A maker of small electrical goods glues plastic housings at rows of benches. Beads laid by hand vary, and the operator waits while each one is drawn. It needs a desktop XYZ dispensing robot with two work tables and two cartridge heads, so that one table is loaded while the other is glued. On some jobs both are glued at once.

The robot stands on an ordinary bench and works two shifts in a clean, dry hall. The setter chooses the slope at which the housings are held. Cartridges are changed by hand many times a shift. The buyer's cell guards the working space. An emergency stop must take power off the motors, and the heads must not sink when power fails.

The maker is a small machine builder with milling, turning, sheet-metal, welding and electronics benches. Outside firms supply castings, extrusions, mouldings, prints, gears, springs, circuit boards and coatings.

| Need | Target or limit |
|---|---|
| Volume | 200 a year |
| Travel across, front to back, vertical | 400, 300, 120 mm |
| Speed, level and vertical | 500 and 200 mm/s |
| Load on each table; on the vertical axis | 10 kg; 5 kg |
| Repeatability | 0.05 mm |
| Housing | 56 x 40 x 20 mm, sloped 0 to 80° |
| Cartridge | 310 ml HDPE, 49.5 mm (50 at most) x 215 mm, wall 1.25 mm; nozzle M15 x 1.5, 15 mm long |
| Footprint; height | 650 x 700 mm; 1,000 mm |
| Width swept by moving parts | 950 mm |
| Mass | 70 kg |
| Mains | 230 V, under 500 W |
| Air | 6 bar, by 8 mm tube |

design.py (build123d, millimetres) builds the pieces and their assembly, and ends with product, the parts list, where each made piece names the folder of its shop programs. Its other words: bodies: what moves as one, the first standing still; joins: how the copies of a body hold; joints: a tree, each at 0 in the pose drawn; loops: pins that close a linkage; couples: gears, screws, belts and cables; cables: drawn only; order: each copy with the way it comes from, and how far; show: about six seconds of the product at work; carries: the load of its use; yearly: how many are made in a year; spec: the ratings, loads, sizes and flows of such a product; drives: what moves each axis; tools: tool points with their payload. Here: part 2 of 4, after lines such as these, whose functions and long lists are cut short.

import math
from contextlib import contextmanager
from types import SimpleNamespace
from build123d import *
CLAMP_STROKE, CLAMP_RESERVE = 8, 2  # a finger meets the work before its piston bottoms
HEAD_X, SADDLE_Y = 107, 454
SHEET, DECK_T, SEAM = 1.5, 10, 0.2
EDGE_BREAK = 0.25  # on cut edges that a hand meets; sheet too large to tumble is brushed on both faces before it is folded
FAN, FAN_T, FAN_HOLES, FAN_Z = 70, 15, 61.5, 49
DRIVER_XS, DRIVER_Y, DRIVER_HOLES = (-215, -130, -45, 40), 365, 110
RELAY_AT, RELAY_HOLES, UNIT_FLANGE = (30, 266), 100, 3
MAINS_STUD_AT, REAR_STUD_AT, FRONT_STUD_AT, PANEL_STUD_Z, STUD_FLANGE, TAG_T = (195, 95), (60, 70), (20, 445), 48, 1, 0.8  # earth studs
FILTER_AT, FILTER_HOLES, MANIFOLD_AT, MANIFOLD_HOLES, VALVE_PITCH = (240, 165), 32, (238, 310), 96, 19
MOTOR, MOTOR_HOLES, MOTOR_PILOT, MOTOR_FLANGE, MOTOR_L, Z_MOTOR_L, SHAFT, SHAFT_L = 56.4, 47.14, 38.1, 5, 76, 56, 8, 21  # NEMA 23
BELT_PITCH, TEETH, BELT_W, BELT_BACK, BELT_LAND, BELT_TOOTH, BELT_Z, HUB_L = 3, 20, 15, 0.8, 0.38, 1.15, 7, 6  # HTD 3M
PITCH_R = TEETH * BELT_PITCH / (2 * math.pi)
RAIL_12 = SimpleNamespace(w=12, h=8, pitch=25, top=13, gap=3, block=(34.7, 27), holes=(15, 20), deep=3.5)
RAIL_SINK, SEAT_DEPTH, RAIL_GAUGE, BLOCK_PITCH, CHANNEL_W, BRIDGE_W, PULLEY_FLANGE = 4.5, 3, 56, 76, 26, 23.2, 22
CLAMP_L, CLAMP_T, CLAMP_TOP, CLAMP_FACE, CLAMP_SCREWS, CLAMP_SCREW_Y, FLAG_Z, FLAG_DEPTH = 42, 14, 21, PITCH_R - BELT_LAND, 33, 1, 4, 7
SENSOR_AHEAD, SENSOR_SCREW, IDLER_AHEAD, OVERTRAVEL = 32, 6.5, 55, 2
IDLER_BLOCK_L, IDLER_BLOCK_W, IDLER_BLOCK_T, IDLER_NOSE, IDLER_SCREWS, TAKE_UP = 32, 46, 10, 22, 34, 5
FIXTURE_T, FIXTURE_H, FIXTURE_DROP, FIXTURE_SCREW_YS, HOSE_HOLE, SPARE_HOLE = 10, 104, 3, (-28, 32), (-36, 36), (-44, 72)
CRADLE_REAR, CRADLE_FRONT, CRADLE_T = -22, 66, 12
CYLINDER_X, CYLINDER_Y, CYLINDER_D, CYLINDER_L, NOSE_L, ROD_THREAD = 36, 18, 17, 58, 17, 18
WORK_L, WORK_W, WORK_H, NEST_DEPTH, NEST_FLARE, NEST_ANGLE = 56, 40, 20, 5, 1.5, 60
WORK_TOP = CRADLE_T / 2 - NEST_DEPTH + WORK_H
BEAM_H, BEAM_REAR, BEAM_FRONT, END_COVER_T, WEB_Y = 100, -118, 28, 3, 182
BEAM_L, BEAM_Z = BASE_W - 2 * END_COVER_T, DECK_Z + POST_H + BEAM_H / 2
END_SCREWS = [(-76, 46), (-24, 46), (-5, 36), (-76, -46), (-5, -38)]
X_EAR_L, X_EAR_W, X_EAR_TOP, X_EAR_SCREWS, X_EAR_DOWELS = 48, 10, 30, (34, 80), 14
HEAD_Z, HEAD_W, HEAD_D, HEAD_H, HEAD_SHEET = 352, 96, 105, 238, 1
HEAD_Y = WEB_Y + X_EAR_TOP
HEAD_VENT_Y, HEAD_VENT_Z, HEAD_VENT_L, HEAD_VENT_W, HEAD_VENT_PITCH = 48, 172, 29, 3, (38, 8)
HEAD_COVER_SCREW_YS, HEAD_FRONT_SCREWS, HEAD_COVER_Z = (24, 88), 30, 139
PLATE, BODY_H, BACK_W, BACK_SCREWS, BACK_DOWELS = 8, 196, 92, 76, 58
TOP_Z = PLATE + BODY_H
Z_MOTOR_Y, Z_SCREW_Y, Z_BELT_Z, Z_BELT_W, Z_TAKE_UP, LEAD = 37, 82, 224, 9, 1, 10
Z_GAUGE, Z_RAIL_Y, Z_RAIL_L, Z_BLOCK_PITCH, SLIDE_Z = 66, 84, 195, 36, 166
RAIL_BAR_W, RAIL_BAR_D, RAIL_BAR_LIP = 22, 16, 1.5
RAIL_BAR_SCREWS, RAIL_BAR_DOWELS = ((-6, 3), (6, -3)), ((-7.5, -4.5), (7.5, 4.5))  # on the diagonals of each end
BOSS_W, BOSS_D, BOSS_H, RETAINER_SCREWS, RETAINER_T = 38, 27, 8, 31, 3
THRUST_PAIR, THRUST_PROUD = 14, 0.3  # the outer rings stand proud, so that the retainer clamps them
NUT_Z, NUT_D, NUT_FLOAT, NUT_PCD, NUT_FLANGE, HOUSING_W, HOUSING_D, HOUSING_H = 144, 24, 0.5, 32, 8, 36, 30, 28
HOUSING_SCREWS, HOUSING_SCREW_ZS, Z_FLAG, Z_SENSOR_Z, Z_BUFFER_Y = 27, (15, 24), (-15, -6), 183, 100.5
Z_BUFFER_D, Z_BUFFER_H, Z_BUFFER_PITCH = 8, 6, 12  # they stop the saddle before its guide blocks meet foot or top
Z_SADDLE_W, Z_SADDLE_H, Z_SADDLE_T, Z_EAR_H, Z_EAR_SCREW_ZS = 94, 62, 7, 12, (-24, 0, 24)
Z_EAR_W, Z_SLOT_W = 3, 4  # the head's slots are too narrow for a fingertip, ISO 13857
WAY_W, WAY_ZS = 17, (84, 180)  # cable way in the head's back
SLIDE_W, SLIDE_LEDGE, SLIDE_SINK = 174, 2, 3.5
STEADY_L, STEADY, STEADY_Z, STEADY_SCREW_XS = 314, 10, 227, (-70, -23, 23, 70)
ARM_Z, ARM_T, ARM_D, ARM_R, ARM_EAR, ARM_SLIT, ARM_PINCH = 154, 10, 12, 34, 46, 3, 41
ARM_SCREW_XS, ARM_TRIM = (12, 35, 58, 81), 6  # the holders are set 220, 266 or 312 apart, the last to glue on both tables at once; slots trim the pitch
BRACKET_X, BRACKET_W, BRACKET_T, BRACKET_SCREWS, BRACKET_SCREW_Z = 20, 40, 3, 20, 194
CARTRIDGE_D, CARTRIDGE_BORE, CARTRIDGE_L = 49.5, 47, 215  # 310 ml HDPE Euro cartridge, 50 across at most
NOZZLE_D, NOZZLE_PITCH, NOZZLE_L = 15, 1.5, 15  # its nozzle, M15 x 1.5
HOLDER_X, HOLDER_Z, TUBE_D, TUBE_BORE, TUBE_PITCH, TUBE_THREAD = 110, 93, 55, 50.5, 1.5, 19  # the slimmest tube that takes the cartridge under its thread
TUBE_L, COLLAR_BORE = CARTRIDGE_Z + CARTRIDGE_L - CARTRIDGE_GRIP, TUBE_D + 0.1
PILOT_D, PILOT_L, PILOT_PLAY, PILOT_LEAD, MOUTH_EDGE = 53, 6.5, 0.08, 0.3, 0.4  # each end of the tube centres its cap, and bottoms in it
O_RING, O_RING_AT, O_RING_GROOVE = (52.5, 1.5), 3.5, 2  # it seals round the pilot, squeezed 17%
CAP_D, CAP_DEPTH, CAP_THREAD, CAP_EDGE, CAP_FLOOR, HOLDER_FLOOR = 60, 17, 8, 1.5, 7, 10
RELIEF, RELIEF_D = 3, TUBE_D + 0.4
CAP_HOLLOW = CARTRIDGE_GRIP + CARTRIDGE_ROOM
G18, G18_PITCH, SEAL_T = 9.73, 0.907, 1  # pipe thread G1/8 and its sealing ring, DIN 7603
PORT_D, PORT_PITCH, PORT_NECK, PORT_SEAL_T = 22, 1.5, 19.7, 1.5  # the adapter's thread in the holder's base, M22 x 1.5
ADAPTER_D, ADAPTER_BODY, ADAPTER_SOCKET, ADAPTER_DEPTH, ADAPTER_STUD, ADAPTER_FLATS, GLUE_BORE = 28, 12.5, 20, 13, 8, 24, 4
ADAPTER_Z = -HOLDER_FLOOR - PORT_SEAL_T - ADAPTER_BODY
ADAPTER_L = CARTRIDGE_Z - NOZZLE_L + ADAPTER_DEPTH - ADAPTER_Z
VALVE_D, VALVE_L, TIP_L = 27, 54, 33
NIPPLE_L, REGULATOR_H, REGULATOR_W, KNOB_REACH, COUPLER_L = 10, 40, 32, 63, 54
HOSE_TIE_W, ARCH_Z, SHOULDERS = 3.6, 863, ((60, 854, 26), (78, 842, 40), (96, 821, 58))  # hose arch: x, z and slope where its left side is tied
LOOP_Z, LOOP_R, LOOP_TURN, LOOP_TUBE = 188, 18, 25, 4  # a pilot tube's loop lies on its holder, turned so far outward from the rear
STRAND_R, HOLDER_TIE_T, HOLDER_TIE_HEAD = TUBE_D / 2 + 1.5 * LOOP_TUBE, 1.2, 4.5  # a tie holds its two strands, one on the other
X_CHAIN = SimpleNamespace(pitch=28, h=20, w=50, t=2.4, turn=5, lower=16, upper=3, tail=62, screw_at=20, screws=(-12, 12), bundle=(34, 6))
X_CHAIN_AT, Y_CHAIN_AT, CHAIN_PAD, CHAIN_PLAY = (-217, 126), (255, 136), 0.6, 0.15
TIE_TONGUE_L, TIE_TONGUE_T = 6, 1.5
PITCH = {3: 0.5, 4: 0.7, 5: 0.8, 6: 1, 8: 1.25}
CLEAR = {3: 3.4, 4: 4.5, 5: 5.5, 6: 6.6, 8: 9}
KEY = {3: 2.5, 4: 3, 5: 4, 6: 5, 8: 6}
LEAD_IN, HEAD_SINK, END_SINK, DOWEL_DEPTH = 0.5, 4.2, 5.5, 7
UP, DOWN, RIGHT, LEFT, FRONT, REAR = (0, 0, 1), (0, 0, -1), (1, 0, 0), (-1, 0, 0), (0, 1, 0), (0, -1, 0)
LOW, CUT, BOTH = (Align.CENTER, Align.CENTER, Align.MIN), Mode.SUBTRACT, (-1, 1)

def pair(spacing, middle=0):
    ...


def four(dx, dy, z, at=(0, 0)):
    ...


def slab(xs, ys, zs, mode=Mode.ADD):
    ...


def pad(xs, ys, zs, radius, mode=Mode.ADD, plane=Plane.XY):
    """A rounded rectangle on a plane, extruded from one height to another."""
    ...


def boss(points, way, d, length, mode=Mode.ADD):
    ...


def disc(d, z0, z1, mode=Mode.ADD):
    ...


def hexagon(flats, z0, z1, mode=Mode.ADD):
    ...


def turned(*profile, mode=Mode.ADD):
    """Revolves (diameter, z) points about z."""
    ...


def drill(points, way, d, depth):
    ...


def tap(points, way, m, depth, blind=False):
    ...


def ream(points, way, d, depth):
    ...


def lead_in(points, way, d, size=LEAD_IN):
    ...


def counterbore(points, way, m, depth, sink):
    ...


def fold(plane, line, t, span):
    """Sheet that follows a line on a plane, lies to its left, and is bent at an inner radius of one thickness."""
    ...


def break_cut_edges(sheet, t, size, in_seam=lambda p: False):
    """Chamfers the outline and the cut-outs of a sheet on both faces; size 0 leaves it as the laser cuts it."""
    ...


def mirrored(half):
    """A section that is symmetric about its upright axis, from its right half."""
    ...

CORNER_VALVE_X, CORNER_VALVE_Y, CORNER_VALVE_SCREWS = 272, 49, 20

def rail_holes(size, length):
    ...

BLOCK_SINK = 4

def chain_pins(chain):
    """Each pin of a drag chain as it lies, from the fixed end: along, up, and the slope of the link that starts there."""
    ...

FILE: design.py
def make_right_end_cover():
    with BuildPart() as cover:
        pad((BEAM_REAR, BEAM_FRONT), pair(BEAM_H), (0, END_COVER_T), 2, plane=Plane.YZ)
        drill([(0, y, z) for y, z in END_SCREWS], RIGHT, CLEAR[3], END_COVER_T)
    return cover.part


def make_left_end_cover():
    with BuildPart() as cover:
        add(make_right_end_cover())
        drill([(0, -DECK_T - IDLER_BLOCK_T / 2, 0)], RIGHT, CLEAR[4], END_COVER_T)  # belt tension screw
    return cover.part


# ---------------------------------------------------------------- head

def make_head_back():
    with BuildPart() as back:
        slab(pair(BACK_W), (0, PLATE), (PLATE, TOP_Z))
        pad(pair(WAY_W), WAY_ZS, (-PLATE, 0), 6, CUT, Plane.XZ)
        counterbore([(x, PLATE, z) for x in pair(X_EAR_SCREWS[0]) for z in pair(X_EAR_SCREWS[1], BEAM_Z - HEAD_Z)], REAR, 5, PLATE, 5)
        drill([(x, 0, BEAM_Z - HEAD_Z - X_EAR_SCREWS[1] / 2) for x in pair(X_EAR_DOWELS)], FRONT, 4.02, PLATE)
        tap([(x, 0, BRACKET_SCREW_Z) for x in pair(BRACKET_SCREWS, BRACKET_X)], FRONT, 4, PLATE)
        for z, way in ((PLATE, UP), (TOP_Z, DOWN)):
            tap([(x, PLATE / 2, z) for x in pair(BACK_SCREWS)], way, 4, 10, blind=True)
            ream([(x, PLATE / 2, z) for x in pair(BACK_DOWELS)], way, 2.98, DOWEL_DEPTH)
    return back.part


RAIL_BAR_Y = Z_RAIL_Y - RAIL_BAR_D / 2
BODY_SCREWS, BODY_DOWELS = ([*[(x, PLATE / 2) for x in pair(in_back)], *[(bar + x, RAIL_BAR_Y + y) for bar in pair(Z_GAUGE) for x, y in in_bar]]
                            for in_back, in_bar in ((BACK_SCREWS, RAIL_BAR_SCREWS), (BACK_DOWELS, RAIL_BAR_DOWELS)))
NUT_HOLES = NUT_PCD * math.sin(math.radians(45))


def head_plate():
    """What the head's foot and top have in common; dowel holes and bearing seat are cut in one set-up."""
    pad(pair(HEAD_W - SEAM), (0, HEAD_D), (0, PLATE), 2)
    drill([(x, y, 0) for x, y in BODY_SCREWS], UP, CLEAR[4], PLATE)
    drill([(x, y, 0) for x, y in BODY_DOWELS], UP, 3.01, PLATE)
    tap([(x, Z_BUFFER_Y, 0) for x in pair(Z_BUFFER_PITCH)], UP, 3, PLATE)
    tap([(x, HEAD_D, PLATE / 2) for x in pair(HEAD_FRONT_SCREWS)], REAR, 3, 6, blind=True)
    for side in BOTH:
        tap([(side * (HEAD_W - SEAM) / 2, y, PLATE / 2) for y in HEAD_COVER_SCREW_YS], (-side, 0, 0), 3, 6, blind=True)


def make_head_foot():
    with BuildPart() as foot:
        head_plate()
        drill([(0, Z_SCREW_Y, PLATE)], DOWN, 15, 6)  # H7: the outer ring of bearing 696 floats here
        lead_in([(0, Z_SCREW_Y, PLATE)], DOWN, 15)
        drill([(0, Z_SCREW_Y, PLATE)], DOWN, 12, PLATE)
        drill(four(NUT_HOLES, NUT_HOLES, 0, (0, Z_SCREW_Y)), UP, CLEAR[4], PLATE)  # a key reaches the ball nut's screws here, before the brake is fitted
        tap([(x, Z_SCREW_Y + y, 0) for x, y in BRAKE_SCREWS], UP, 3, PLATE)
        drill([(*BRAKE_LEAD, 0)], UP, 5.5, PLATE)
    return foot.part


def make_head_top():
    with BuildPart() as top:
        head_plate()
        pad(pair(BOSS_W), pair(BOSS_D, Z_SCREW_Y), (-BOSS_H, 0), 5)
        drill([(0, Z_SCREW_Y, PLATE)], DOWN, 22, THRUST_PAIR - THRUST_PROUD)  # two bearings 708, back to back
        lead_in([(0, Z_SCREW_Y, PLATE)], DOWN, 22)
        drill([(0, Z_SCREW_Y, PLATE)], DOWN, 18, PLATE + BOSS_H)
        tap([(x, Z_SCREW_Y, PLATE) for x in pair(RETAINER_SCREWS)], DOWN, 3, 7, blind=True)
        with BuildSketch():  # the motor's pilot slides here to tension the belt
            with Locations((0, Z_MOTOR_Y)):
                SlotCenterToCenter(Z_TAKE_UP, MOTOR_PILOT + 0.3, rotation=90)
        extrude(amount=PLATE, mode=CUT)
        tap(four(MOTOR_HOLES, MOTOR_HOLES, 0, (0, Z_MOTOR_Y)), UP, 4, PLATE)
    return top.part


def make_rail_bar():
    """Origin at the middle of the rail's seat."""
    with BuildPart() as bar:
        slab(pair(RAIL_BAR_W), (-RAIL_BAR_D, RAIL_BAR_LIP), pair(BODY_H))
        slab(pair(RAIL_12.w + 0.1), (0, RAIL_BAR_LIP), pair(BODY_H), CUT)
        tap([(0, 0, z) for z in rail_holes(RAIL_12, Z_RAIL_L)], REAR, 3, 6, blind=True)
        tap([(RAIL_BAR_W / 2, -RAIL_BAR_D / 2, Z_SENSOR_Z + SENSOR_SCREW - PLATE - BODY_H / 2)], LEFT, 3, 5, blind=True)
        for side in BOTH:
            tap([(x, y - RAIL_BAR_D / 2, side * BODY_H / 2) for x, y in RAIL_BAR_SCREWS], (0, 0, -side), 4, 9.5, blind=True)
            ream([(x, y - RAIL_BAR_D / 2, side * BODY_H / 2) for x, y in RAIL_BAR_DOWELS], (0, 0, -side), 2.98, DOWEL_DEPTH)
    return bar.part


def make_bearing_retainer():
    with BuildPart() as retainer:
        pad(pair(RETAINER_SCREWS + 10), pair(BOSS_D), (0, RETAINER_T), 5)
        disc(18, 0, RETAINER_T, CUT)
        drill([(x, 0, 0) for x in pair(RETAINER_SCREWS)], UP, CLEAR[3], RETAINER_T)
    return retainer.part


HEAD_SCREW_ZS, HEAD_SEAM_Y = (PLATE / 2, TOP_Z + PLATE / 2), 94


def make_head_cover(edge_break=EDGE_BREAK):
    half, rear, corner = HEAD_W / 2 + HEAD_SHEET, -HEAD_SHEET, 2 * HEAD_SHEET
    with BuildPart() as cover:
        fold(Plane.XY, [(-half, HEAD_SEAM_Y), (-half, rear), (half, rear), (half, HEAD_SEAM_Y)], HEAD_SHEET, (0, HEAD_H - corner))
        fold(Plane.YZ, [(HEAD_D + HEAD_SHEET, HEAD_H), (rear, HEAD_H), (rear, HEAD_COVER_Z)], HEAD_SHEET, pair(2 * (half - corner)))
        slab(pair(2 * half), (rear, corner), (0, HEAD_COVER_Z), CUT)  # open toward the X saddle
        pad(pair(WAY_W + 4), (WAY_ZS[0], WAY_ZS[1] + 2), (0, HEAD_SHEET), 8, CUT, Plane.XZ)  # its edge stands back from the cables
        with BuildSketch(Plane.YZ):
            with Locations((HEAD_VENT_Y, HEAD_VENT_Z)), GridLocations(*HEAD_VENT_PITCH, 2, 8):
                SlotOverall(HEAD_VENT_L, HEAD_VENT_W)
        extrude(amount=half, both=True, mode=CUT)
        drill([(-half, y, z) for y in HEAD_COVER_SCREW_YS for z in HEAD_SCREW_ZS], RIGHT, CLEAR[3], 2 * half)
        drill([(x, 0, BRACKET_SCREW_Z) for x in pair(BRACKET_SCREWS, BRACKET_X)], REAR, CLEAR[4], HEAD_SHEET)
        drill([(*TUBE_CLIP_AT, HEAD_H)], DOWN, CLEAR[4], HEAD_SHEET)
        break_cut_edges(cover, HEAD_SHEET, edge_break, lambda p: HEAD_H - p.Z < corner + SEAM and p.Y < HEAD_D)
    return cover.part


TUBE_CLIP_AT = (-20, 14)


def make_head_front(edge_break=EDGE_BREAK):
    half, front = HEAD_W / 2 + HEAD_SHEET, HEAD_D + HEAD_SHEET
    with BuildPart() as cover:
        fold(Plane.XY, [(half, HEAD_SEAM_Y + 0.5), (half, front), (-half, front), (-half, HEAD_SEAM_Y + 0.5)], HEAD_SHEET, (0, HEAD_H - 2 * HEAD_SHEET))
        for x in pair(Z_GAUGE):  # the Z saddle's ears run here
            pad(pair(Z_SLOT_W, x), (PLATE + 2, TOP_Z - 2), (-front, -HEAD_D), 1, CUT, Plane.XZ)
        drill([(x, HEAD_D, z) for x in pair(HEAD_FRONT_SCREWS) for z in HEAD_SCREW_ZS], FRONT, CLEAR[3], HEAD_SHEET)
        break_cut_edges(cover, HEAD_SHEET, edge_break)
    return cover.part


def make_head_chain_bracket():
    along, up, _ = chain_pins(X_CHAIN)[-1]
    top, chain_y = BEAM_Z + BEAM_H / 2 + up - HEAD_Z, X_CHAIN_AT[1] - HEAD_Y
    with BuildPart() as bracket:
        fold(Plane.YZ, [(-HEAD_SHEET, BRACKET_SCREW_Z - 9), (-HEAD_SHEET, top), (chain_y - X_CHAIN.w / 2, top)], BRACKET_T, pair(BRACKET_W, BRACKET_X))
        drill([(x, -HEAD_SHEET, BRACKET_SCREW_Z) for x in pair(BRACKET_SCREWS, BRACKET_X)], REAR, CLEAR[4], BRACKET_T)
        tap([(X_CHAIN_AT[0] + along - X_CHAIN.screw_at - HEAD_X, chain_y + y, top) for y in X_CHAIN.screws], DOWN, 3, BRACKET_T)
    return bracket.part


def make_nut_housing():
    with BuildPart() as housing:
        slab(pair(HOUSING_W), pair(HOUSING_D), (0, HOUSING_H))
        disc(NUT_D + NUT_FLOAT, 0, HOUSING_H, CUT)  # the nut finds the screw's line, and is tightened with the slide down, before the brake is fitted
        lead_in([(0, 0, 0)], UP, NUT_D + NUT_FLOAT)
        tap(four(NUT_HOLES, NUT_HOLES, 0), UP, 4, 9.2, blind=True)
        tap([(x, HOUSING_D / 2, z) for x in pair(HOUSING_SCREWS) for z in HOUSING_SCREW_ZS], REAR, 3, 6, blind=True)
        ream([(*Z_FLAG, HOUSING_H)], DOWN, 2.98, FLAG_DEPTH)
    return housing.part


Z_BLOCK_PLACES = [(x, z) for x in pair(Z_GAUGE) for z in pair(Z_BLOCK_PITCH)]
Z_SADDLE_SCREWS = [*[p[:2] for at in Z_BLOCK_PLACES for p in four(*RAIL_12.holes[::-1], 0, at)]]
Z_EAR_SCREWS = [(x, z) for x in pair(Z_GAUGE) for z in Z_EAR_SCREW_ZS]
Z_HOUSING_SCREWS = [(x, NUT_Z + z - SLIDE_Z) for x in pair(HOUSING_SCREWS) for z in HOUSING_SCREW_ZS]


def make_z_saddle():
    with BuildPart() as saddle:
        slab(pair(Z_SADDLE_W), (0, Z_SADDLE_T), pair(Z_SADDLE_H))
        for x in pair(Z_GAUGE):
            slab(pair(Z_EAR_W, x), (0, Z_EAR_H), pair(Z_SADDLE_H))
        for z in Z_EAR_SCREW_ZS:  # the slide plate's screws pass between the ears
            slab(pair(Z_SADDLE_W), (Z_SADDLE_T, Z_EAR_H), pair(7, z), CUT)
        counterbore([(x, Z_SADDLE_T, z) for x, z in Z_SADDLE_SCREWS + Z_HOUSING_SCREWS], REAR, 3, Z_SADDLE_T, BLOCK_SINK)
        tap([(x, Z_SADDLE_T, z) for x, z in Z_EAR_SCREWS], REAR, 3, Z_SADDLE_T)
    return saddle.part


def arm_threads(z):
    tap([(side * x, PLATE, z) for side in BOTH for x in ARM_SCREW_XS], REAR, 4, PLATE)


def make_slide_plate():
    with BuildPart() as plate:
        slab(pair(SLIDE_W), (0, PLATE), (-Z_SADDLE_H / 2, STEADY_Z - STEADY / 2 - SLIDE_Z))
        slab(pair(SLIDE_W), (0, PLATE + SLIDE_LEDGE), (-Z_SADDLE_H / 2, ARM_Z - ARM_T / 2 - SLIDE_Z))  # the lower arms slide on this ledge
        counterbore([(x, PLATE + SLIDE_LEDGE, z) for x, z in Z_EAR_SCREWS], REAR, 3, PLATE + SLIDE_LEDGE, SLIDE_LEDGE + SLIDE_SINK)
        arm_threads(ARM_Z - SLIDE_Z)
        tap([(x, PLATE / 2, STEADY_Z - STEADY / 2 - SLIDE_Z) for x in STEADY_SCREW_XS], DOWN, 4, 9.5, blind=True)
    return plate.part


def make_steady_bar():
    """It lies on the slide plate's edge and carries the upper arms."""
    with BuildPart() as bar:
        slab(pair(STEADY_L), (0, PLATE), pair(STEADY))
        drill([(x, PLATE / 2, STEADY / 2) for x in STEADY_SCREW_XS], DOWN, CLEAR[4], STEADY)
        arm_threads(0)
    return bar.part


ARM_EAR_W = 20


def make_holder_arm():
    """A slit collar on an arm, two to a holder; origin on the holder's axis."""
    with BuildPart() as arm:
        with BuildSketch() as outline:
            Circle(ARM_R)
            with Locations((0, -ARM_R)):
                Rectangle(HOLDER_X - 4, ARM_D, align=(Align.MAX, Align.MIN))
            Rectangle(ARM_EAR, ARM_EAR_W, align=(Align.MIN, Align.CENTER))
            roots = [(-TUBE_D / 2, ARM_D - ARM_R), (ARM_R, ARM_EAR_W / 2), (ARM_R, -ARM_EAR_W / 2)]
            fillet([outline.vertices().sort_by_distance(p)[0] for p in roots], 6)
            Circle(COLLAR_BORE / 2, mode=CUT)
            Rectangle(ARM_EAR, ARM_SLIT, align=(Align.MIN, Align.CENTER), mode=CUT)
        extrude(amount=ARM_T / 2, both=True)
        with BuildSketch(Plane.XZ.offset(ARM_R)):
            with Locations(*[(x - HOLDER_X, 0) for x in ARM_SCREW_XS[:-1]]):
                SlotCenterToCenter(ARM_TRIM, CLEAR[4])
        extrude(amount=-ARM_D, mode=CUT)
        drill([(ARM_PINCH, 0, 0)], FRONT, CLEAR[5], ARM_EAR_W)
        tap([(ARM_PINCH, 0, 0)], REAR, 5, ARM_EAR_W)
    return arm.part


def make_holder_tube():
    pilot = PILOT_D - PILOT_PLAY
    end = [(TUBE_BORE, 1), (TUBE_BORE + 2 * MOUTH_EDGE, 0), (pilot - 2 * PILOT_LEAD, 0), (pilot, 1), (pilot, PILOT_L), (TUBE_D, PILOT_L + 1)]
    with BuildPart() as tube:
        turned(*end, *[(d, TUBE_L - z) for d, z in reversed(end)])
    return tube.part


def screw_cap(floor, hollow, hole):
    """Origin where the tube's end bottoms; the thread opens toward -z."""
    with BuildPart() as cap:
        disc(CAP_D, -CAP_DEPTH, hollow + floor)
        chamfer(cap.edges().group_by(Axis.Z)[-1], CAP_EDGE)
        chamfer(cap.edges().group_by(Axis.Z)[0], LEAD_IN)
        disc(TUBE_BORE, -CAP_DEPTH, hollow, CUT)
        disc(PILOT_D, -CAP_DEPTH, 0, CUT)
        disc(TUBE_D, -CAP_DEPTH, CAP_THREAD - CAP_DEPTH, CUT)
        disc(RELIEF_D, CAP_THREAD - CAP_DEPTH, CAP_THREAD + RELIEF - CAP_DEPTH, CUT)  # thread relief
        disc(RELIEF_D, *pair(O_RING_GROOVE, -O_RING_AT), CUT)  # O-ring groove
        disc(hole, hollow, hollow + floor, CUT)
    return cap.part


def make_holder_cap():
    return screw_cap(CAP_FLOOR, CAP_HOLLOW, G18)


def make_holder_base():
    return screw_cap(HOLDER_FLOOR, 0, PORT_D)


ADAPTER_NECK = (8.4, 2)


def make_cartridge_adapter():
    """It stays in the holder's base and carries the valve; each new cartridge is screwed into it from above."""
    with BuildPart() as adapter:
        turned((0, 0), (ADAPTER_D, 0), (ADAPTER_D, ADAPTER_BODY), (PORT_NECK, ADAPTER_BODY), (PORT_NECK, ADAPTER_BODY + RELIEF), (PORT_D, ADAPTER_BODY + RELIEF),
               (PORT_D, -ADAPTER_Z - 1), (ADAPTER_SOCKET, -ADAPTER_Z), (ADAPTER_SOCKET, ADAPTER_L), (0, ADAPTER_L))
        disc(ADAPTER_NECK[0], -ADAPTER_NECK[1], 0)
        disc(G18, -ADAPTER_STUD, -ADAPTER_NECK[1])
        chamfer(adapter.edges().group_by(Axis.Z)[0] + adapter.edges().group_by(Axis.Z)[-1], LEAD_IN)
        disc(NOZZLE_D, ADAPTER_L - ADAPTER_DEPTH, ADAPTER_L, CUT)
        disc(NOZZLE_D + 0.4, ADAPTER_L - ADAPTER_DEPTH, ADAPTER_L - ADAPTER_DEPTH + RELIEF, CUT)
        disc(GLUE_BORE, -ADAPTER_STUD, ADAPTER_L, CUT)
        for side in BOTH:  # spanner flats
            slab((side * ADAPTER_FLATS / 2, side * ADAPTER_D), pair(ADAPTER_D), (0, 7), CUT)
    return adapter.part


# ---------------------------------------------------------------- standard parts

def shank(m, length):
    turned((0, 0), (0, -length), (0.77 * m, -length), (m, 0.12 * m - length), (m, 0))


def make_cap_screw(m, length):  # ISO 4762
    head = {3: 5.5, 4: 7, 5: 8.5, 6: 10, 8: 13}[m]
    with BuildPart() as screw:
        shank(m, length)
        turned((0, 0), (head, 0), (head, 0.9 * m), (0.9 * head, m), (0, m))
        hexagon(KEY[m], 0.45 * m, m, CUT)
    return screw.part


def make_button_screw(m, length):  # ISO 7380
    with BuildPart() as screw:
        shank(m, length)
        turned((0, 0), (1.9 * m, 0), (1.9 * m, 0.08 * m), (1.72 * m, 0.22 * m), (0.9 * m, 0.55 * m), (0, 0.55 * m))
        hexagon(KEY[m] - 0.5, 0.15 * m, m, CUT)
    return screw.part


def make_flat_screw(m, length):  # ISO 10642
    with BuildPart() as screw:
        turned((0, 0), (0, -length), (0.8 * m, -length), (m, 0.1 * m - length), (m, -0.62 * m), (2.24 * m, 0))
        hexagon(0.63 * m, -0.44 * m, 0, CUT)
    return screw.part


def make_tapping_screw(d, length):
    with BuildPart() as screw:
        shank(d, length)
        turned((0, 0), (1.9 * d, 0), (1.9 * d, 0.4 * d), (1.3 * d, 0.7 * d), (0, 0.7 * d))
        slab(pair(d), pair(0.2 * d), (0.3 * d, d), CUT)
        slab(pair(0.2 * d), pair(d), (0.3 * d, d), CUT)
    return screw.part


def make_fan_screw():
    with BuildPart() as screw:
        shank(5, 10)
        turned((0, 0), (7, 0), (7, 1), (6, 1.5), (0, 1.5))
        slab(pair(4), pair(0.8), (-1, 2), CUT)
        slab(pair(0.8), pair(4), (-1, 2), CUT)
    return screw.part


def make_weld_stud():  # ISO 13918 PT, M4 x 10
    with BuildPart() as pin:
        disc(5.5, 0, STUD_FLANGE)
        disc(4, 0, 10)
    return pin.part


def make_set_screw():  # ISO 4026 M3 x 4
    with BuildPart() as screw:
        shank(3, 4)
        hexagon(1.5, -1.5, 0, CUT)
    return screw.part


def make_pivot_screw():  # ISO 7379
    with BuildPart() as screw:
        shank(5, FIXTURE_T + 9.5)
        disc(5.98, -FIXTURE_T, 0)
        disc(10, 0, 4.5)
        hexagon(3, 2, 4.5, CUT)
    return screw.part


def make_thumb_screw():  # DIN 464 M5 x 20
    with BuildPart() as screw:
        shank(5, 20)
        disc(10, 0, 7.5)
        disc(20, 7.5, 11.5)
        with Locations((0, 0, 7.5)), PolarLocations(10.2, 20):
            Cylinder(0.7, 4, align=LOW, mode=CUT)
    return screw.part


def make_nut(bore, flats, height):
    with BuildPart() as nut:
        hexagon(flats, 0, height)
        disc(bore, 0, height, CUT)
    return nut.part


def make_lock_nut():  # ISO 10511 M4
    with BuildPart() as nut:
        add(make_nut(4, 7, 3.2))
        turned((4, 3.2), (6.6, 3.2), (5.6, 5), (4, 5))
    return nut.part


def make_ring(bore, outside, height):
    with BuildPart() as ring:
        disc(outside, 0, height)
        disc(bore, 0, height, CUT)
    return ring.part


def make_o_ring(bore, cord):
    with BuildPart() as ring:
        Torus((bore + cord) / 2, cord / 2)
    return ring.part


def make_dowel(d, length):  # ISO 2338
    with BuildPart() as dowel:
        disc(d, 0, length)
        chamfer(dowel.edges().filter_by(GeomType.CIRCLE), d / 10)
    return dowel.part


def make_standoff(m, flats, length, stud):
    with BuildPart() as standoff:
        hexagon(flats, 0, length)
        shank(m, stud)
        disc(m, max(length - 8, 1), length, CUT)
    return standoff.part


def make_foot():
    with BuildPart() as foot:
        turned((0, 0), (40, 0), (40, 6), (34, 12), (16, 16), (8, 16), (8, 55), (0, 55))
        hexagon(12, 16, 21)
    return foot.part


def make_buffer(d, height):
    with BuildPart() as buffer:
        disc(d, 0, height)
        shank(3, 5)
    return buffer.part


def make_ring_terminal():
    with BuildPart() as terminal:
        disc(8, 0, TAG_T)
        slab((0, 9), pair(4), (0, TAG_T))
        boss([(8, 0, 2.2)], RIGHT, 4.4, 10)
        disc(4.3, 0, TAG_T, CUT)
    return terminal.part


# ---------------------------------------------------------------- bought drive parts

def rail_bar(size, length, play, mode):
    w, h = size.w / 2 + play, size.h
    with BuildSketch(Plane.YZ) as section:
        Polygon(*mirrored([(w, 0), (w, 0.45 * h), (w - 1.1, 0.58 * h), (w - 1.1, 0.68 * h), (w, 0.8 * h), (w, h + play)]), align=None)
    extrude(section.sketch, length / 2, both=True, mode=mode)


def make_rail(size, length):
    holes = [(x, 0, size.h) for x in rail_holes(size, length)]
    with BuildPart() as rail:
        rail_bar(size, length, 0, Mode.ADD)
        counterbore(holes, DOWN, 3, size.h, RAIL_SINK)
    return rail.part


def make_guide_block(size):
    with BuildPart() as block:
        slab(pair(size.holes[0] + 6.7), pair(size.block[1]), (size.gap, size.top))
        slab(pair(size.block[0]), pair(size.block[1] - 1), (size.gap, size.top - 0.6))  # end caps with wipers
        rail_bar(size, size.block[0], 0.05, CUT)
        tap(four(*size.holes, size.top), DOWN, 3, size.deep)
    return block.part


BRAKE_SCREWS = [(20 * math.cos(math.radians(a)), 20 * math.sin(math.radians(a))) for a in (30, 150, 270)]  # clear of the foot's key holes and buffers
BRAKE_D, BRAKE_L, BRAKE_PLATE_T, BRAKE_TAIL = 46, 25, 1, 12
BRAKE_LEAD, BRAKE_LEAD_Z = (-2, 42), -13  # its cable passes through the head's foot


def make_motor(length):
    """Flange on z = 0, body below, socket toward +x."""
    with BuildPart() as motor:
        slab(pair(MOTOR), pair(MOTOR), (-length, 0))
        chamfer(motor.edges().filter_by(Axis.Z), 3)
        for x, y, _ in four(MOTOR, MOTOR, 0):
            pad(pair(19, x), pair(19, y), (-length, -MOTOR_FLANGE), 4.8, CUT)
        disc(MOTOR_PILOT, 0, 1.6)
        chamfer(motor.edges().group_by(Axis.Z)[-1], 0.3)
        slab((0, MOTOR / 2 + 10), pair(16), (2 - length, 12 - length))
        disc(SHAFT + 0.06, -20, 2, CUT)
        drill(four(MOTOR_HOLES, MOTOR_HOLES, 0), DOWN, 5.1, MOTOR_FLANGE)
    return motor.part


def make_motor_shaft():
    with BuildPart() as shaft:
        disc(SHAFT, -19.9, SHAFT_L)
        chamfer(shaft.edges().group_by(Axis.Z)[-1], LEAD_IN)
        slab((SHAFT / 2 - 0.5, SHAFT), pair(SHAFT), (2, SHAFT_L), CUT)
    return shaft.part


def make_brake():
    with BuildPart() as brake:
        disc(BRAKE_D, -BRAKE_L, 0)
        disc(34, -4.2, 0, CUT)
        disc(12, -BRAKE_L, 0, CUT)
        drill([(x, y, 0) for x, y in BRAKE_SCREWS], DOWN, 3.2, BRAKE_L)
    return brake.part


def make_brake_disc():
    with BuildPart() as rotor:
        disc(33, -4.1, -0.1)
        disc(10.5, -8, -0.1)
        disc(6, -8, 0, CUT)
        slab((2.5, 4), pair(5), (-8, -0.1))  # drives on the shaft's flat
    return rotor.part


def make_brake_plate():
    """The brake's disc rubs on it, since the head's foot has holes there."""
    with BuildPart() as plate:
        disc(BRAKE_D, -BRAKE_PLATE_T, 0)
        disc(12, -BRAKE_PLATE_T, 0, CUT)
        drill([(x, y, 0) for x, y in BRAKE_SCREWS], DOWN, 3.2, BRAKE_PLATE_T)
    return plate.part


def toothed_wheel(belt):
    """Teeth and flanges about z = 0, with a groove on +x."""
    face = belt / 2 + 0.5
    disc(2 * (PITCH_R - BELT_LAND), -face, face)
    with PolarLocations(PITCH_R - BELT_LAND, TEETH):
        Box(2.56, 2, 2 * face, mode=CUT)
    disc(PULLEY_FLANGE, face, face + 1)
    disc(PULLEY_FLANGE, -face - 1, -face)


def make_pulley(belt, bore):
    end = -belt / 2 - 1.5 - HUB_L
    with BuildPart() as pulley:
        toothed_wheel(belt)
        disc(16, end, end + HUB_L)
        disc(bore, end, belt, CUT)
        for way in (RIGHT, REAR):
            tap([(0, 0, end + HUB_L / 2)], way, 3, 8)
    return pulley.part


def make_idler():
    with BuildPart() as idler:
        toothed_wheel(BELT_W)
        disc(10.99, -5, BELT_W, CUT)
        disc(9.5, -BELT_W, 0, CUT)
    return idler.part


def make_belt(centres, width, phase=0):
    """Round pulleys at the origin and at x = centres; a tooth lies at x = phase on the run at +y."""
    turn = TEETH * BELT_PITCH / 2

    def point(s, out):
        lap, s = divmod(s % (2 * (centres + turn)), centres + turn)
        angle = max(s - centres, 0) / PITCH_R
        x, y = min(s, centres) + (PITCH_R + out) * math.sin(angle), (PITCH_R + out) * math.cos(angle)
        return (centres - x, -y) if lap else (x, y)

    tooth = [(-0.95, -BELT_LAND), (-0.5, -BELT_LAND - BELT_TOOTH), (0.5, -BELT_LAND - BELT_TOOTH), (0.95, -BELT_LAND)]
    inside = [point(phase + k * BELT_PITCH + s, out) for k in range(round(2 * centres / BELT_PITCH) + TEETH) for s, out in tooth]
    with BuildPart() as belt:
        with BuildSketch(mode=Mode.PRIVATE) as back:
            with Locations((centres / 2, 0)):
                SlotCenterToCenter(centres, 2 * (PITCH_R + BELT_BACK))
        extrude(Pos(0, 0, -width / 2) * Face(back.wire(), [Wire.make_polygon(inside)]), width, dir=UP)
    return belt.part


RETAINER_Z = TOP_Z + PLATE + THRUST_PROUD

SCREW_Z0, SCREW_Z1, SCREW_Z2 = PLATE, RETAINER_Z - THRUST_PAIR, Z_BELT_Z - Z_BELT_W / 2 - 1.5  # shoulders for foot bearing, top bearings and pulley


def make_ball_screw():
    with BuildPart() as screw:
        disc(6, -BRAKE_PLATE_T - BRAKE_TAIL, SCREW_Z0 - 7)  # carries the brake's disc
        disc(6.005, SCREW_Z0 - 7, SCREW_Z0)  # k5, for bearing 696
        disc(6, SCREW_Z2, Z_BELT_Z + 12)
        disc(8, SCREW_Z0, SCREW_Z2)
        disc(12, SCREW_Z0 + 2, SCREW_Z1)
        chamfer(screw.edges().group_by(Axis.Z)[0] + screw.edges().group_by(Axis.Z)[-1], LEAD_IN)
        slab((2.5, 3), pair(6), (Z_BELT_Z + 4, Z_BELT_Z + 12), CUT)
        slab((2.5, 3), pair(6), (-BRAKE_PLATE_T - BRAKE_TAIL, -BRAKE_PLATE_T), CUT)
    return screw.part


def make_ball_nut():
    with BuildPart() as nut:
        disc(40, -NUT_FLANGE, 0)
        slab(pair(38), pair(29), (-NUT_FLANGE, 0), Mode.INTERSECT)
        disc(NUT_D - 0.04, 0, HOUSING_H)
        disc(12, -NUT_FLANGE, HOUSING_H, CUT)
        drill(four(NUT_HOLES, NUT_HOLES, 0), DOWN, CLEAR[4], NUT_FLANGE)
    return nut.part


def make_home_sensor():
    with BuildPart() as sensor:
        slab(pair(6), pair(13), (0, 11))
        slab(pair(6), pair(5), (3.5, 11), CUT)
        slab((0, SENSOR_SCREW + 3.5), pair(8), (0, 2))
        drill([(SENSOR_SCREW, 0, 0)], UP, 3.2, 2)
    return sensor.part


def chain_cheeks(chain, at, to, inner):
    """A pair of cheeks, round about the pin at x = at; inner ones carry the pins, outer ones the eyes."""
    out = chain.w / 2 - (chain.t + CHAIN_PLAY) * inner
    for side in BOTH:
        slab((at, to), (side * out, side * (out - chain.t)), pair(chain.h))
        boss([(at, side * out, 0)], (0, -side, 0), chain.h - 0.1, chain.t)
        if inner:
            boss([(at, side * out, 0)], (0, side, 0), 0.35 * chain.h, chain.t)
        else:
            drill([(at, side * out, 0)], (0, -side, 0), 0.35 * chain.h + 2 * CHAIN_PLAY, chain.t)


def make_chain_link(chain):
    r, inside = chain.h / 2, chain.w - 4 * chain.t - 2 * CHAIN_PLAY
    relief = r * math.sin(math.pi / chain.turn) + 0.2
    with BuildPart() as link:
        chain_cheeks(chain, 0, chain.pitch - relief, False)
        drill([(chain.pitch, -chain.w / 2, 0)], FRONT, chain.h + 0.4, chain.w)
        chain_cheeks(chain, chain.pitch, relief, True)
        drill([(0, chain.t - chain.w / 2, 0)], FRONT, chain.h + 0.4, chain.w - 2 * chain.t)
        for side in BOTH:
            slab((r + 0.4, chain.pitch - r - 0.4), (side * inside / 2, side * chain.w / 2), pair(chain.h))
            slab((0.7 * r, chain.pitch - 0.7 * r), pair(inside), (side * r, side * (r - 0.8 * chain.t)))  # cross bars
    return link.part


def bracket_end(chain):
    return 2 * chain.screw_at - chain.h / 2 - 1


def tie_tongue(chain, side):
    """The lines are tied down on it, so that no pull reaches their ends."""
    end, (w, h) = bracket_end(chain), chain.bundle
    slab((side * (end - 2), side * end), pair(w), (side * h / 2, side * chain.h / 2))
    slab((side * end, side * (end + TIE_TONGUE_L)), pair(w), (side * h / 2, side * (h / 2 + TIE_TONGUE_T)))


def make_chain_tie(chain):
    w, h = chain.bundle
    with BuildPart() as tie:
        pad(pair(w + 2), (-h / 2 - 1, h / 2 + TIE_TONGUE_T + 1), pair(2.5), 1.5, plane=Plane.YZ)
        slab(pair(4.5), pair(4), (-h / 2, -h / 2 - 3.5))
        slab(pair(4.5), pair(w), (-h / 2, h / 2 + TIE_TONGUE_T), CUT)
    return tie.part


def make_chain_anchor(chain):
    r = chain.h / 2
    with BuildPart() as anchor:
        chain_cheeks(chain, 0, -chain.tail, True)
        slab((-r - 1, -bracket_end(chain)), pair(chain.w - 2 * (chain.t + CHAIN_PLAY)), (-r - CHAIN_PAD, 2 - r - CHAIN_PAD))
        drill([(-chain.screw_at, y, 0) for y in chain.screws], DOWN, CLEAR[3], chain.h)
        if chain is X_CHAIN:
            tie_tongue(chain, -1)
    return anchor.part


def make_chain_end(chain):
    r = chain.h / 2
    with BuildPart() as end:
        chain_cheeks(chain, 0, bracket_end(chain), False)
        slab((r + 1, bracket_end(chain)), pair(chain.w), (r + CHAIN_PAD - 2, r + CHAIN_PAD))
        drill([(chain.screw_at, y, 0) for y in chain.screws], UP, CLEAR[3], chain.h)
        tie_tongue(chain, 1)
    return end.part


# ---------------------------------------------------------------- bought electrics

def supply_terminal(supply, k):
    return supply.l / 2 - 8.5, 3 - supply.w / 2 + 9.5 * (k + 0.5), 19.5


def make_supply(supply):
    edge = supply.l / 2 - 17
    ends = [supply_terminal(supply, k) for k in range(supply.ends)]
    with BuildPart() as case:
        slab((-supply.l / 2, edge), pair(supply.w), (0, 30))
        slab(pair(supply.l), pair(supply.w), (0, 1.5))
        slab((edge, edge + 15), (ends[0][1] - 5.5, ends[-1][1] + 5.5), (0, 25))
        drill(ends, UP, 6.5, 6)  # the screws lie deep in the terminal cover
        boss(four(*supply.holes, 0), UP, 7, 5)
        with Locations((-8.5, 0, 30)), GridLocations(12, supply.w / 2.4, int(edge / 7), 2):
            Box(4, supply.w / 3, 2, mode=CUT)  # vents
        tap(four(*supply.holes, 0), UP, supply.m, 4)
    return case.part


def make_driver():
    with BuildPart() as driver:
        slab(pair(75), pair(119), (0, UNIT_FLANGE))
        slab((-37.5, 25), pair(100), (0, 34))
        for y, length in ((-30, 32), (10, 12), (33, 24)):  # plugs: signals, supply, motor
            slab((25, 37.5), pair(length, y), (0, 22))
        with Locations((-8, 0, 34)), GridLocations(8, 0, 7, 1):
            Box(4, 100, 10, mode=CUT)  # fins
        drill([(0, y, 0) for y in pair(DRIVER_HOLES)], UP, CLEAR[3], UNIT_FLANGE)
    return driver.part


RELAY_TERMINALS = {name: (x, pitch * (k - (len(row) - 1) / 2), 30)
                   for x, pitch, row in ((-39, 5, ("A1", "A2", "23", "24", "33", "34")), (-29, 5, ("S33", "S34", "S11", "S12", "S21", "S22")), (34, 20, ("13", "14")))
                   for k, name in enumerate(row)}


def make_relay():
    with BuildPart() as relay:
        slab(pair(RELAY_HOLES + 10), pair(14), (0, UNIT_FLANGE))
        slab(pair(90), pair(36), (0, 36))
        slab(pair(45), pair(36), (0, 58))
        drill(list(RELAY_TERMINALS.values()), UP, 3.5, 6)
        drill([(x, 0, 0) for x in pair(RELAY_HOLES)], UP, CLEAR[3], UNIT_FLANGE)
    return relay.part


def make_fan():
    with BuildPart() as frame:
        pad(pair(FAN), pair(FAN), (0, FAN_T), 4)
        disc(FAN - 3, 0, FAN_T, CUT)
        disc(30, 0, 2.5)
        with PolarLocations(FAN / 3, 4, 45):
            Box(FAN / 3, 3, 2.5, align=LOW)
        drill(four(FAN_HOLES, FAN_HOLES, 0), UP, 4.3, FAN_T)
    return frame.part


def make_fan_rotor():
    with BuildPart() as rotor:
        disc(30, 2.5, FAN_T - 1)
        with Locations((0, 0, 8.5)), PolarLocations(22, 7):
            Box(18, 15, 1, rotation=(35, 0, 0))
    return rotor.part


def make_mains_inlet():
    """Flange on z = 0; inlet, fuse drawer and rocker lie along x."""
    with BuildPart() as inlet:
        pad(pair(51.5), pair(31), (0, 3), 2)
        pad(pair(47.1), pair(27.1), (-24, 0), 2.3)
        pad(pair(16.6, -13.5), pair(24.6), (-13.5, 3), 3, CUT)
        for x, y in ((-15.5, -7), (-15.5, 7), (-11.5, 0)):
            slab(pair(4, x), pair(2, y), (-14, 1.5))
        slab(pair(7), pair(23), (3, 4))
        slab(pair(12.6, 14), pair(17.6), (3, 6))
        for x, y in ((-11.5, 0), (10, -5), (18, 5)):  # earth, neutral and fused live
            slab(pair(4.8, x), pair(0.8, y), (-32, -24))
        with BuildSketch(Plane.YZ):
            for side in BOTH:  # snaps
                Polygon(*[(side * 13, -SHEET - 7), (side * 14.4, -SHEET - 0.05), (side * 13, -SHEET - 0.05)][::side], align=None)
        extrude(amount=4, both=True)
    return inlet.part


def make_d_sub(holes):
    """The flange's face lies on z = 0, behind the panel."""
    with BuildPart() as socket:
        pad(pair(holes + 6), pair(12.5), (-1, 0), 1)
        boss([(x, 0, 0) for x in pair(holes)], DOWN, 5, 5)
        pad(pair(holes - 8), pair(8.3), (-8, 6), 2.5)
        with Locations((0, 0, 6)), GridLocations(2.77, 2.84, round((holes - 12) / 2.77), 2):
            Box(1, 1, 6, mode=CUT)
        tap([(x, 0, 0) for x in pair(holes)], DOWN, 3, 5)
    return socket.part


def panel_barrel():
    turned((0, -30), (17, -30), (17, -16), (19, -16), (19, 0), (22, 0), (22, 1), (20, 2), (0, 2))


def make_push_button():
    with BuildPart() as button:
        panel_barrel()
        disc(14.5, 2, 4)
    return button.part


def make_selector():
    with BuildPart() as selector:
        panel_barrel()
        disc(16, 2, 7)
        pad(pair(5), pair(16), (7, 16), 2)
    return selector.part


def make_usb_port():
    with BuildPart() as port:
        panel_barrel()
        slab(pair(12.5), pair(5.1), (-7, 2), CUT)  # USB type A
        slab(pair(11), (0.2, 2), (-7, 1.5))
    return port.part


def make_stop_button():
    with BuildPart() as body:
        disc(29.5, 0, 11)
        disc(22, -13, 0)
        pad(pair(17), pair(13), (-44, -13), 2)  # two contacts that open
    return body.part


def make_stop_head():
    with BuildPart() as head:
        disc(30, 20, 36)
        fillet(head.edges().group_by(Axis.Z)[-1], 8)
        disc(18, 11, 20)
    return head.part


# ---------------------------------------------------------------- bought air and glue parts

def make_air_inlet():
    with BuildPart() as inlet:
        hexagon(17, 0, 5)
        turned((5, -22), (12, -22), (12, -14), (14, -14), (14, 5), (16, 5), (16, 11), (12, 11), (12, 13), (15, 13), (15, 15), (5, 15))
        disc(8, -22, 15, CUT)
    return inlet.part


def make_air_filter():
    with BuildPart() as body:
        slab(pair(FILTER_HOLES + 10), pair(16), (0, UNIT_FLANGE))
        slab(pair(12), pair(16), (0, 12))
        boss([(0, -25, 18)], FRONT, 22, 50)
        boss([(0, -38, 18)], FRONT, 15, 76)
        drill([(0, -38, 18)], FRONT, 8, 76)
        drill([(x, 0, 0) for x in pair(FILTER_HOLES)], UP, CLEAR[3], UNIT_FLANGE)
    return body.part


MANIFOLD_OUTLETS = [(-9, y, 26) for y in (-34, -VALVE_PITCH, 0, VALVE_PITCH, 34)]  # the outer two are always under pressure
SOLENOID_SCREWS = [(8.5, y, 22) for y in pair(66)]


def make_valve_manifold():
    with BuildPart() as manifold:
        slab(pair(36), pair(MANIFOLD_HOLES + 10), (0, UNIT_FLANGE))
        slab(pair(36), pair(84), (0, 20))
        boss(MANIFOLD_OUTLETS, DOWN, 11, 6)
        boss([(-9, -50, 12)], FRONT, 14, 8)
        drill([(-9, -50, 12)], FRONT, 8, 88)
        drill(MANIFOLD_OUTLETS, DOWN, 4, 14)
        drill(MANIFOLD_OUTLETS[1:2], DOWN, 6, 14)
        tap(SOLENOID_SCREWS, DOWN, 3, 8)
        drill([(10, y, 0) for y in pair(MANIFOLD_HOLES)], UP, CLEAR[3], UNIT_FLANGE)
    return manifold.part


def make_solenoid_valves():
    with BuildPart() as valves:
        slab((-1, 18), pair(4 * VALVE_PITCH), (20, 22))
        drill(SOLENOID_SCREWS, DOWN, CLEAR[3], 2)
        for k in (-1, 0, 1):
            pad((-1, 18), pair(15, k * VALVE_PITCH), (22, 44), 2)
    return valves.part


def make_corner_valve():
    """Origin on the inlet port in its underside; the outlet faces -y."""
    with BuildPart() as body:
        pad(pair(16), (-15, 39), (0, 10), 1)
        boss([(0, 27, 10)], UP, 8, 12)
        tap([(0, 0, 0)], UP, 5, 5)
        drill([(0, 0, 0)], UP, 2.5, 6)
        tap([(4, -15, 5)], FRONT, 5, 5)
        drill([(4, -15, 5)], FRONT, 2.5, 16)
        drill([(8, 4.5, 5)], LEFT, 5, 2)  # exhaust port
        drill([(0, y, 0) for y in pair(CORNER_VALVE_SCREWS)], UP, 3.2, 10)
    return body.part


def make_corner_coil():
    with BuildPart() as coil:
        boss([(0, 27, 10)], UP, 20, 16)
        fillet(coil.edges().group_by(Axis.Z)[-1], 3)
        tap([(0, 27, 10)], UP, 8, 13)
    return coil.part


def make_straight_fitting():
    with BuildPart() as fitting:
        disc(5, -4, 0)
        hexagon(9, 0, 4)
        disc(9, 4, 14)
        disc(7.5, 14, 17)
        disc(2.5, -4, 4, CUT)
        disc(4, 4, 17, CUT)
    return fitting.part


def make_elbow(reach):
    """M5 stud toward -z; the tube goes in from +x, 11 above the seat."""
    with BuildPart() as elbow:
        disc(5, -4, 0)
        hexagon(8, 0, 4)
        disc(8, 4, 11)
        boss([(-4.5, 0, 11)], RIGHT, 9.5, reach + 2)
        boss([(0, 0, 11)], RIGHT, 7.5, reach)
        disc(2.5, -4, 11, CUT)
        drill([(-2, 0, 11)], RIGHT, 4, reach + 2)
    return elbow.part


ROD_COVER_L = 12
CYLINDER_PORT = -ROD_COVER_L / 2  # the air enters on the rod's side of the piston, and pulls


def make_clamp_cylinder():
    with BuildPart() as body:
        disc(CYLINDER_D - 2, -CYLINDER_L, 0)
        pad(pair(CYLINDER_D), pair(CYLINDER_D), (-CYLINDER_L, 15 - CYLINDER_L), 4)
        pad(pair(CYLINDER_D), pair(CYLINDER_D), (-ROD_COVER_L, 0), 4)
        disc(10, 0, NOSE_L)
        disc(6.06, -28 - CLAMP_RESERVE, NOSE_L, CUT)
        tap([(0, -CYLINDER_D / 2, CYLINDER_PORT)], FRONT, 5, 5)
    return body.part


ROD_SHOULDER = WORK_TOP + CRADLE_T / 2


def make_clamp_rod():
    with BuildPart() as rod:
        disc(6, -28, ROD_SHOULDER)
        disc(4, ROD_SHOULDER, ROD_SHOULDER + ROD_THREAD)
    return rod.part


def make_workpiece():
    with BuildPart() as housing:
        pad(pair(WORK_L), pair(WORK_W), (0, WORK_H), 6)
        pad(pair(20), pair(18), (3, WORK_H), 3, CUT)
    return housing.part


def make_cartridge():
    with BuildPart() as cartridge:
        turned((9, -NOZZLE_L), (NOZZLE_D, -NOZZLE_L), (NOZZLE_D, 0), (CARTRIDGE_D, 0), (CARTRIDGE_D, CARTRIDGE_L), (CARTRIDGE_BORE, CARTRIDGE_L), (CARTRIDGE_BORE, 2), (9, 2))
    return cartridge.part


def make_cartridge_piston():
    with BuildPart() as piston:
        turned((0, 181), (CARTRIDGE_BORE, 181), (CARTRIDGE_BORE, 205), (CARTRIDGE_BORE - 3, 205), (CARTRIDGE_BORE - 3, 183), (0, 183))
    return piston.part


VALVE_PORT, VALVE_SEAM = -20, -32


def make_outlet_valve():
    with BuildPart() as valve:
        turned((0, 0), (VALVE_D, 0), (VALVE_D, VALVE_SEAM), (VALVE_D - 2, VALVE_SEAM), (VALVE_D - 2, VALVE_SEAM - 1), (VALVE_D, VALVE_SEAM - 1),
               (VALVE_D, 5 - VALVE_L), (11, -VALVE_L), (11, -VALVE_L - 8), (8, -VALVE_L - 8), (8, -VALVE_L - 2), (4, -VALVE_L - 2), (4, -VALVE_L - 9), (0, -VALVE_L - 9))  # ends in a Luer lock, ISO 80369-7
        slab((VALVE_D / 2 - 1.5, VALVE_D), pair(VALVE_D), pair(14, VALVE_PORT), CUT)
        disc(G18, -ADAPTER_STUD - 1, 0, CUT)
        disc(2.4, -VALVE_L - 9, 0, CUT)
        tap([(VALVE_D / 2 - 1.5, 0, VALVE_PORT)], LEFT, 5, 5)
    return valve.part


def make_tip():
    with BuildPart() as tip:
        turned((3.97, 0), (7.8, 0), (7.8, -4), (6, -4), (6, -9), (1.6, 2 - TIP_L), (0.9, 2 - TIP_L), (3.97, -9))
    return tip.part


def make_nipple():
    with BuildPart() as nipple:
        disc(G18, -7, NIPPLE_L + 7)
        hexagon(14, 0, NIPPLE_L)
        disc(5, -7, NIPPLE_L + 7, CUT)
    return nipple.part


def make_regulator():
    """Air runs down along z; the knob points to +x, the gauge ports along y."""
    half = REGULATOR_W / 2
    with BuildPart() as body:
        pad(pair(24), pair(24), pair(REGULATOR_H), 5)
        boss([(0, -half, 0)], FRONT, 20, REGULATOR_W)
        with BuildSketch():
            Polygon((-15, 0), (KNOB_REACH, 0), (KNOB_REACH, 11), (KNOB_REACH - 2, 12.5), (38, 13), (38, 11), (35, 11), (35, 15), (20, 15), (20, 18.5),
                    (9, 18.5), (7, 15), (-12, 14), (-15, 11), align=None)
        revolve(axis=Axis.X)
        drill([(KNOB_REACH, 13.3 * math.cos(k * math.pi / 6), 13.3 * math.sin(k * math.pi / 6)) for k in range(12)], LEFT, 3, 18)  # grip
        disc(5, -REGULATOR_H / 2, REGULATOR_H / 2, CUT)
        drill([(0, -half, 0)], FRONT, 3, REGULATOR_W)
        for side in BOTH:
            drill([(0, 0, side * REGULATOR_H / 2)], (0, 0, -side), G18, 8)
            drill([(0, side * half, 0)], (0, -side, 0), G18, 8)
    return body.part


def make_regulator_ring():
    with BuildPart() as ring:
        disc(39, 0, 11)
        chamfer(ring.edges().filter_by(GeomType.CIRCLE), 1.5)
        with PolarLocations(20.5, 12):
            Cylinder(2, 11, align=LOW, mode=CUT)
        disc(30, 0, 11, CUT)
    return ring.part


def make_gauge():
    with BuildPart() as gauge:
        disc(G18, -7, 0)
        hexagon(14, 0, 8)
        turned((0, 8), (35, 8), (39, 10), (39, 28), (36, 28), (36, 26), (0, 26))
        slab(pair(1), (-3, 14), (26, 26.5))
    return gauge.part


def make_port_plug():
    with BuildPart() as plug:
        disc(G18, -7, 0)
        disc(14, 0, 2)
        hexagon(5, -3, 2, CUT)
    return plug.part


def make_coupler():
    with BuildPart() as coupler:
        turned((0, -7), (G18, -7), (G18, 0), (13, 0), (13, 6), (17, 7), (17, 24), (15, 25), (15, 42), (11, 44), (11, COUPLER_L), (0, COUPLER_L))
        hexagon(14, 0, 5)
        hexagon(12, 46, 53)
        disc(4.5, -7, COUPLER_L, CUT)
        disc(6, COUPLER_L - 12, COUPLER_L, CUT)
    return coupler.part


def make_y_piece():
    with BuildPart() as piece:
        boss([(0, y, 0) for y in pair(11)], LEFT, 12, 21)
        boss([(-4, 0, 0)], RIGHT, 10, 12)
        boss([(6, 0, 0)], RIGHT, 12.5, 14)
        drill([(-2, y, 0) for y in pair(11)], LEFT, 6, 19)
        drill([(-5, 0, 0)], RIGHT, 6, 25)
    return piece.part


def make_hose_tie():
    with BuildPart() as tie:
        with BuildSketch():
            SlotCenterToCenter(6, 8, rotation=90)
            with Locations((5, 0)):
                Rectangle(3.5, 4.5)
            SlotCenterToCenter(6, 5.6, rotation=90, mode=CUT)  # drawn tight into two hoses
        extrude(amount=HOSE_TIE_W / 2, both=True)
    return tie.part


def make_holder_tie():
    """It straps a pilot tube's loop to the holder, and so keeps the slack off the work; the strands lie on its x axis."""
    flank = math.acos((TUBE_D - LOOP_TUBE) / 2 / STRAND_R)
    on_holder, on_strand = [[(x + d / 2 * math.cos(flank), s * d / 2 * math.sin(flank)) for s in BOTH] for x, d in ((0, TUBE_D), (STRAND_R, LOOP_TUBE))]
    with BuildPart() as tie:
        with BuildSketch():
            with BuildLine():
                ThreePointArc(on_holder[0], (-TUBE_D / 2, 0), on_holder[1])
                ThreePointArc(on_strand[0], (STRAND_R + LOOP_TUBE / 2, 0), on_strand[1])
                for ends in zip(on_holder, on_strand):
                    Line(*ends)
            held = make_face()
            offset(amount=HOLDER_TIE_T)
            with Locations((-TUBE_D / 2, 0)):
                Rectangle(2 * HOLDER_TIE_HEAD, HOLDER_TIE_HEAD)
            add(held, mode=CUT)
        extrude(amount=HOSE_TIE_W / 2, both=True)
    return tie.part


def make_tube_clip():
    with BuildPart() as clip:
        slab(pair(12), (-6, 17), (0, 1.6))
        boss([(-6, 17, 9.2)], RIGHT, 18, 12)
        drill([(-6, 17, 9.2)], RIGHT, 15, 12)
        disc(CLEAR[4], 0, 2, CUT)
    return clip.part


# ---------------------------------------------------------------- parts list

PLATE_ALLOY, PROFILE_ALLOY, SHEET_ALLOY, SHEET_STEEL = "aluminium 6061-T6", "aluminium 6063-T6", "aluminium 5052-H32", "steel DC01"
CREAM, BLACK, BLACK_METAL, NICKEL, ZINC = "#d8d5c8 paint", "black plastic", "black anodised", "nickel", "zinc steel"


def threads(male, d, points, way, length, pitch=None):
    return [{"male": male, "d": d, "pitch": pitch or PITCH[d], "from": list(p), "to": [a + length * w for a, w in zip(p, way)]} for p in points]


def stud(d, z0, z1, pitch=None):
    return threads(True, d, [(0, 0, z0)], UP, z1 - z0, pitch)


def socket(d, z0, z1, pitch=None):
    return threads(False, d, [(0, 0, z0)], UP, z1 - z0, pitch)


def made(material, finish, *names, **more):
    return {name: {"folder": name.lower().replace(" ", "_"), "material": material, "finish": finish, **more} for name in names}


def bought(name, material, finish, grams, threaded=None, **more):
    return {"bought": name, "material": material, "finish": finish, "grams": grams, **({"threads": threaded} if threaded else {}), **more}


def standoff(m, length):
    return bought(f"brass spacer bolt M{m} x {length}, male-female", "brass", NICKEL, round(m * m * length / 60, 1),
                  stud(m, 0, -6) + socket(m, length, max(length - 8, 1)))


def toothed_pulley(belt, bore, grams):
    z = -belt / 2 - 1.5 - HUB_L / 2
    return bought(f"toothed pulley HTD 3M, 20 teeth, for {belt} wide, bore {bore}", "aluminium", "aluminium", grams,
                  threads(False, 3, [(bore / 2, 0, z)], RIGHT, 8 - bore / 2) + threads(False, 3, [(0, -bore / 2, z)], REAR, 8 - bore / 2))


def cable_tie(width=2.5, grams=0.2):
    return bought(f"nylon tie {width} wide, trimmed", "PA6", BLACK, grams, flexible=True)


def drag_chain(prefix, name, grams):
    return {f"{prefix} chain {part}": bought(name, "PA6", BLACK, grams) for part in ("anchor", "link", "end")} | {f"{prefix} chain tie": cable_tie()}


CAP_SCREWS = [(3, 6), (3, 8), (3, 12), (3, 14), (3, 16), (3, 25), (3, 30), (4, 8), (4, 10), (4, 12), (4, 16), (4, 18), (4, 20), (4, 25), (4, 70), (5, 12), (5, 20), (6, 25), (6, 45), (8, 20)]
BUTTON_SCREWS, FLAT_SCREWS = [(3, 6), (3, 8), (4, 6), (4, 8), (4, 12), (4, 20)], [(3, 10), (4, 16), (5, 20)]
AXIS_MOTOR = "stepper motor NEMA 23, 76 long, two-phase 1.8 deg, 1.9 N m, 3 A"
LIFT_MOTOR = "stepper motor NEMA 23, 56 long, two-phase 1.8 deg, 1.2 N m, 2.8 A"
BRAKE, BALL_SCREW = "spring-applied brake with friction plate, 24 V 5 W, 0.5 N m", "ball screw 12 x 10 with flanged nut, ends machined"
GUIDE_15, GUIDE_12 = "miniature profile rail guide MGN15 with C blocks", "miniature profile rail guide MGN12 with C blocks"
THRUST_BEARING, CASE_FAN = "angular contact ball bearing 708, 8 x 22 x 7", "fan 70 x 15, 24 V 2 W"
STOP_BUTTON = "emergency stop button 22 mm, two NC contacts, 24 V 3 A"
CLAMP_VALVE = "3/2 solenoid valve M5, 24 V 2 W, 8 bar"
CYLINDER = "air cylinder 12 x 10, single-acting pull, non-rotating rod, nose M10 x 1"
REGULATOR, CARTRIDGE = "relieving air pressure regulator G1/8 with back flow, 0.5 to 6 bar, body M30", "adhesive cartridge 310 ml with piston, 49.5 x 215, nozzle M15 x 1.5"

PIECES = {
    **made(PROFILE_ALLOY, "aluminium", "Right side rail", "Left side rail", "Post", "Beam"),
    **made(PLATE_ALLOY, "aluminium", "Lane deck", "Middle deck", "Stop block", "Y saddle", "X saddle", "Belt clamp", "Belt pad", "Idler block", "Table",
           "Fixture side", "Cradle", "Head back", "Head foot", "Head top", "Rail bar", "Nut housing", "Z saddle", "Steady bar", "Holder arm"),
    **made(PLATE_ALLOY, CREAM, "End block"),
    **made(PLATE_ALLOY, BLACK_METAL, "Clamp manifold", "Slide plate"),
    **made(PLATE_ALLOY, BLACK_METAL, "Holder tube",
           threads=stud(TUBE_D, 0, TUBE_THREAD, TUBE_PITCH) + stud(TUBE_D, TUBE_L, TUBE_L - TUBE_THREAD, TUBE_PITCH)),
    **made(PLATE_ALLOY, BLACK_METAL, "Holder cap", threads=socket(TUBE_D, -CAP_DEPTH, CAP_THREAD - CAP_DEPTH, TUBE_PITCH)),
    **made(PLATE_ALLOY, BLACK_METAL, "Holder base", threads=socket(TUBE_D, -CAP_DEPTH, CAP_THREAD - CAP_DEPTH, TUBE_PITCH) + socket(PORT_D, 0, HOLDER_FLOOR, PORT_PITCH)),
    **made(SHEET_ALLOY, "aluminium", "Beam rear cover", "Beam front cover"),
    **made("stainless steel 430", "stainless steel", "Lane cover"),
    **made(SHEET_ALLOY, CREAM, "Right end cover", "Left end cover", "Post cover"),
    **made(SHEET_STEEL, CREAM, "Rear panel", "Recess", "Console", "Head cover", "Head front"),
    **made(SHEET_STEEL, ZINC, "Floor plate"),
    **made("structural steel S355", ZINC, "Table chain bracket", "Bearing retainer"),
    **made("structural steel S355", "dark grey paint", "Head chain bracket"),
    **made("mild steel S235", ZINC, "Cross bar", "Gantry bar", "Rear cross bar"),
    **made("alloy steel 42CrMo4", "blackened steel", "Idler pin"),
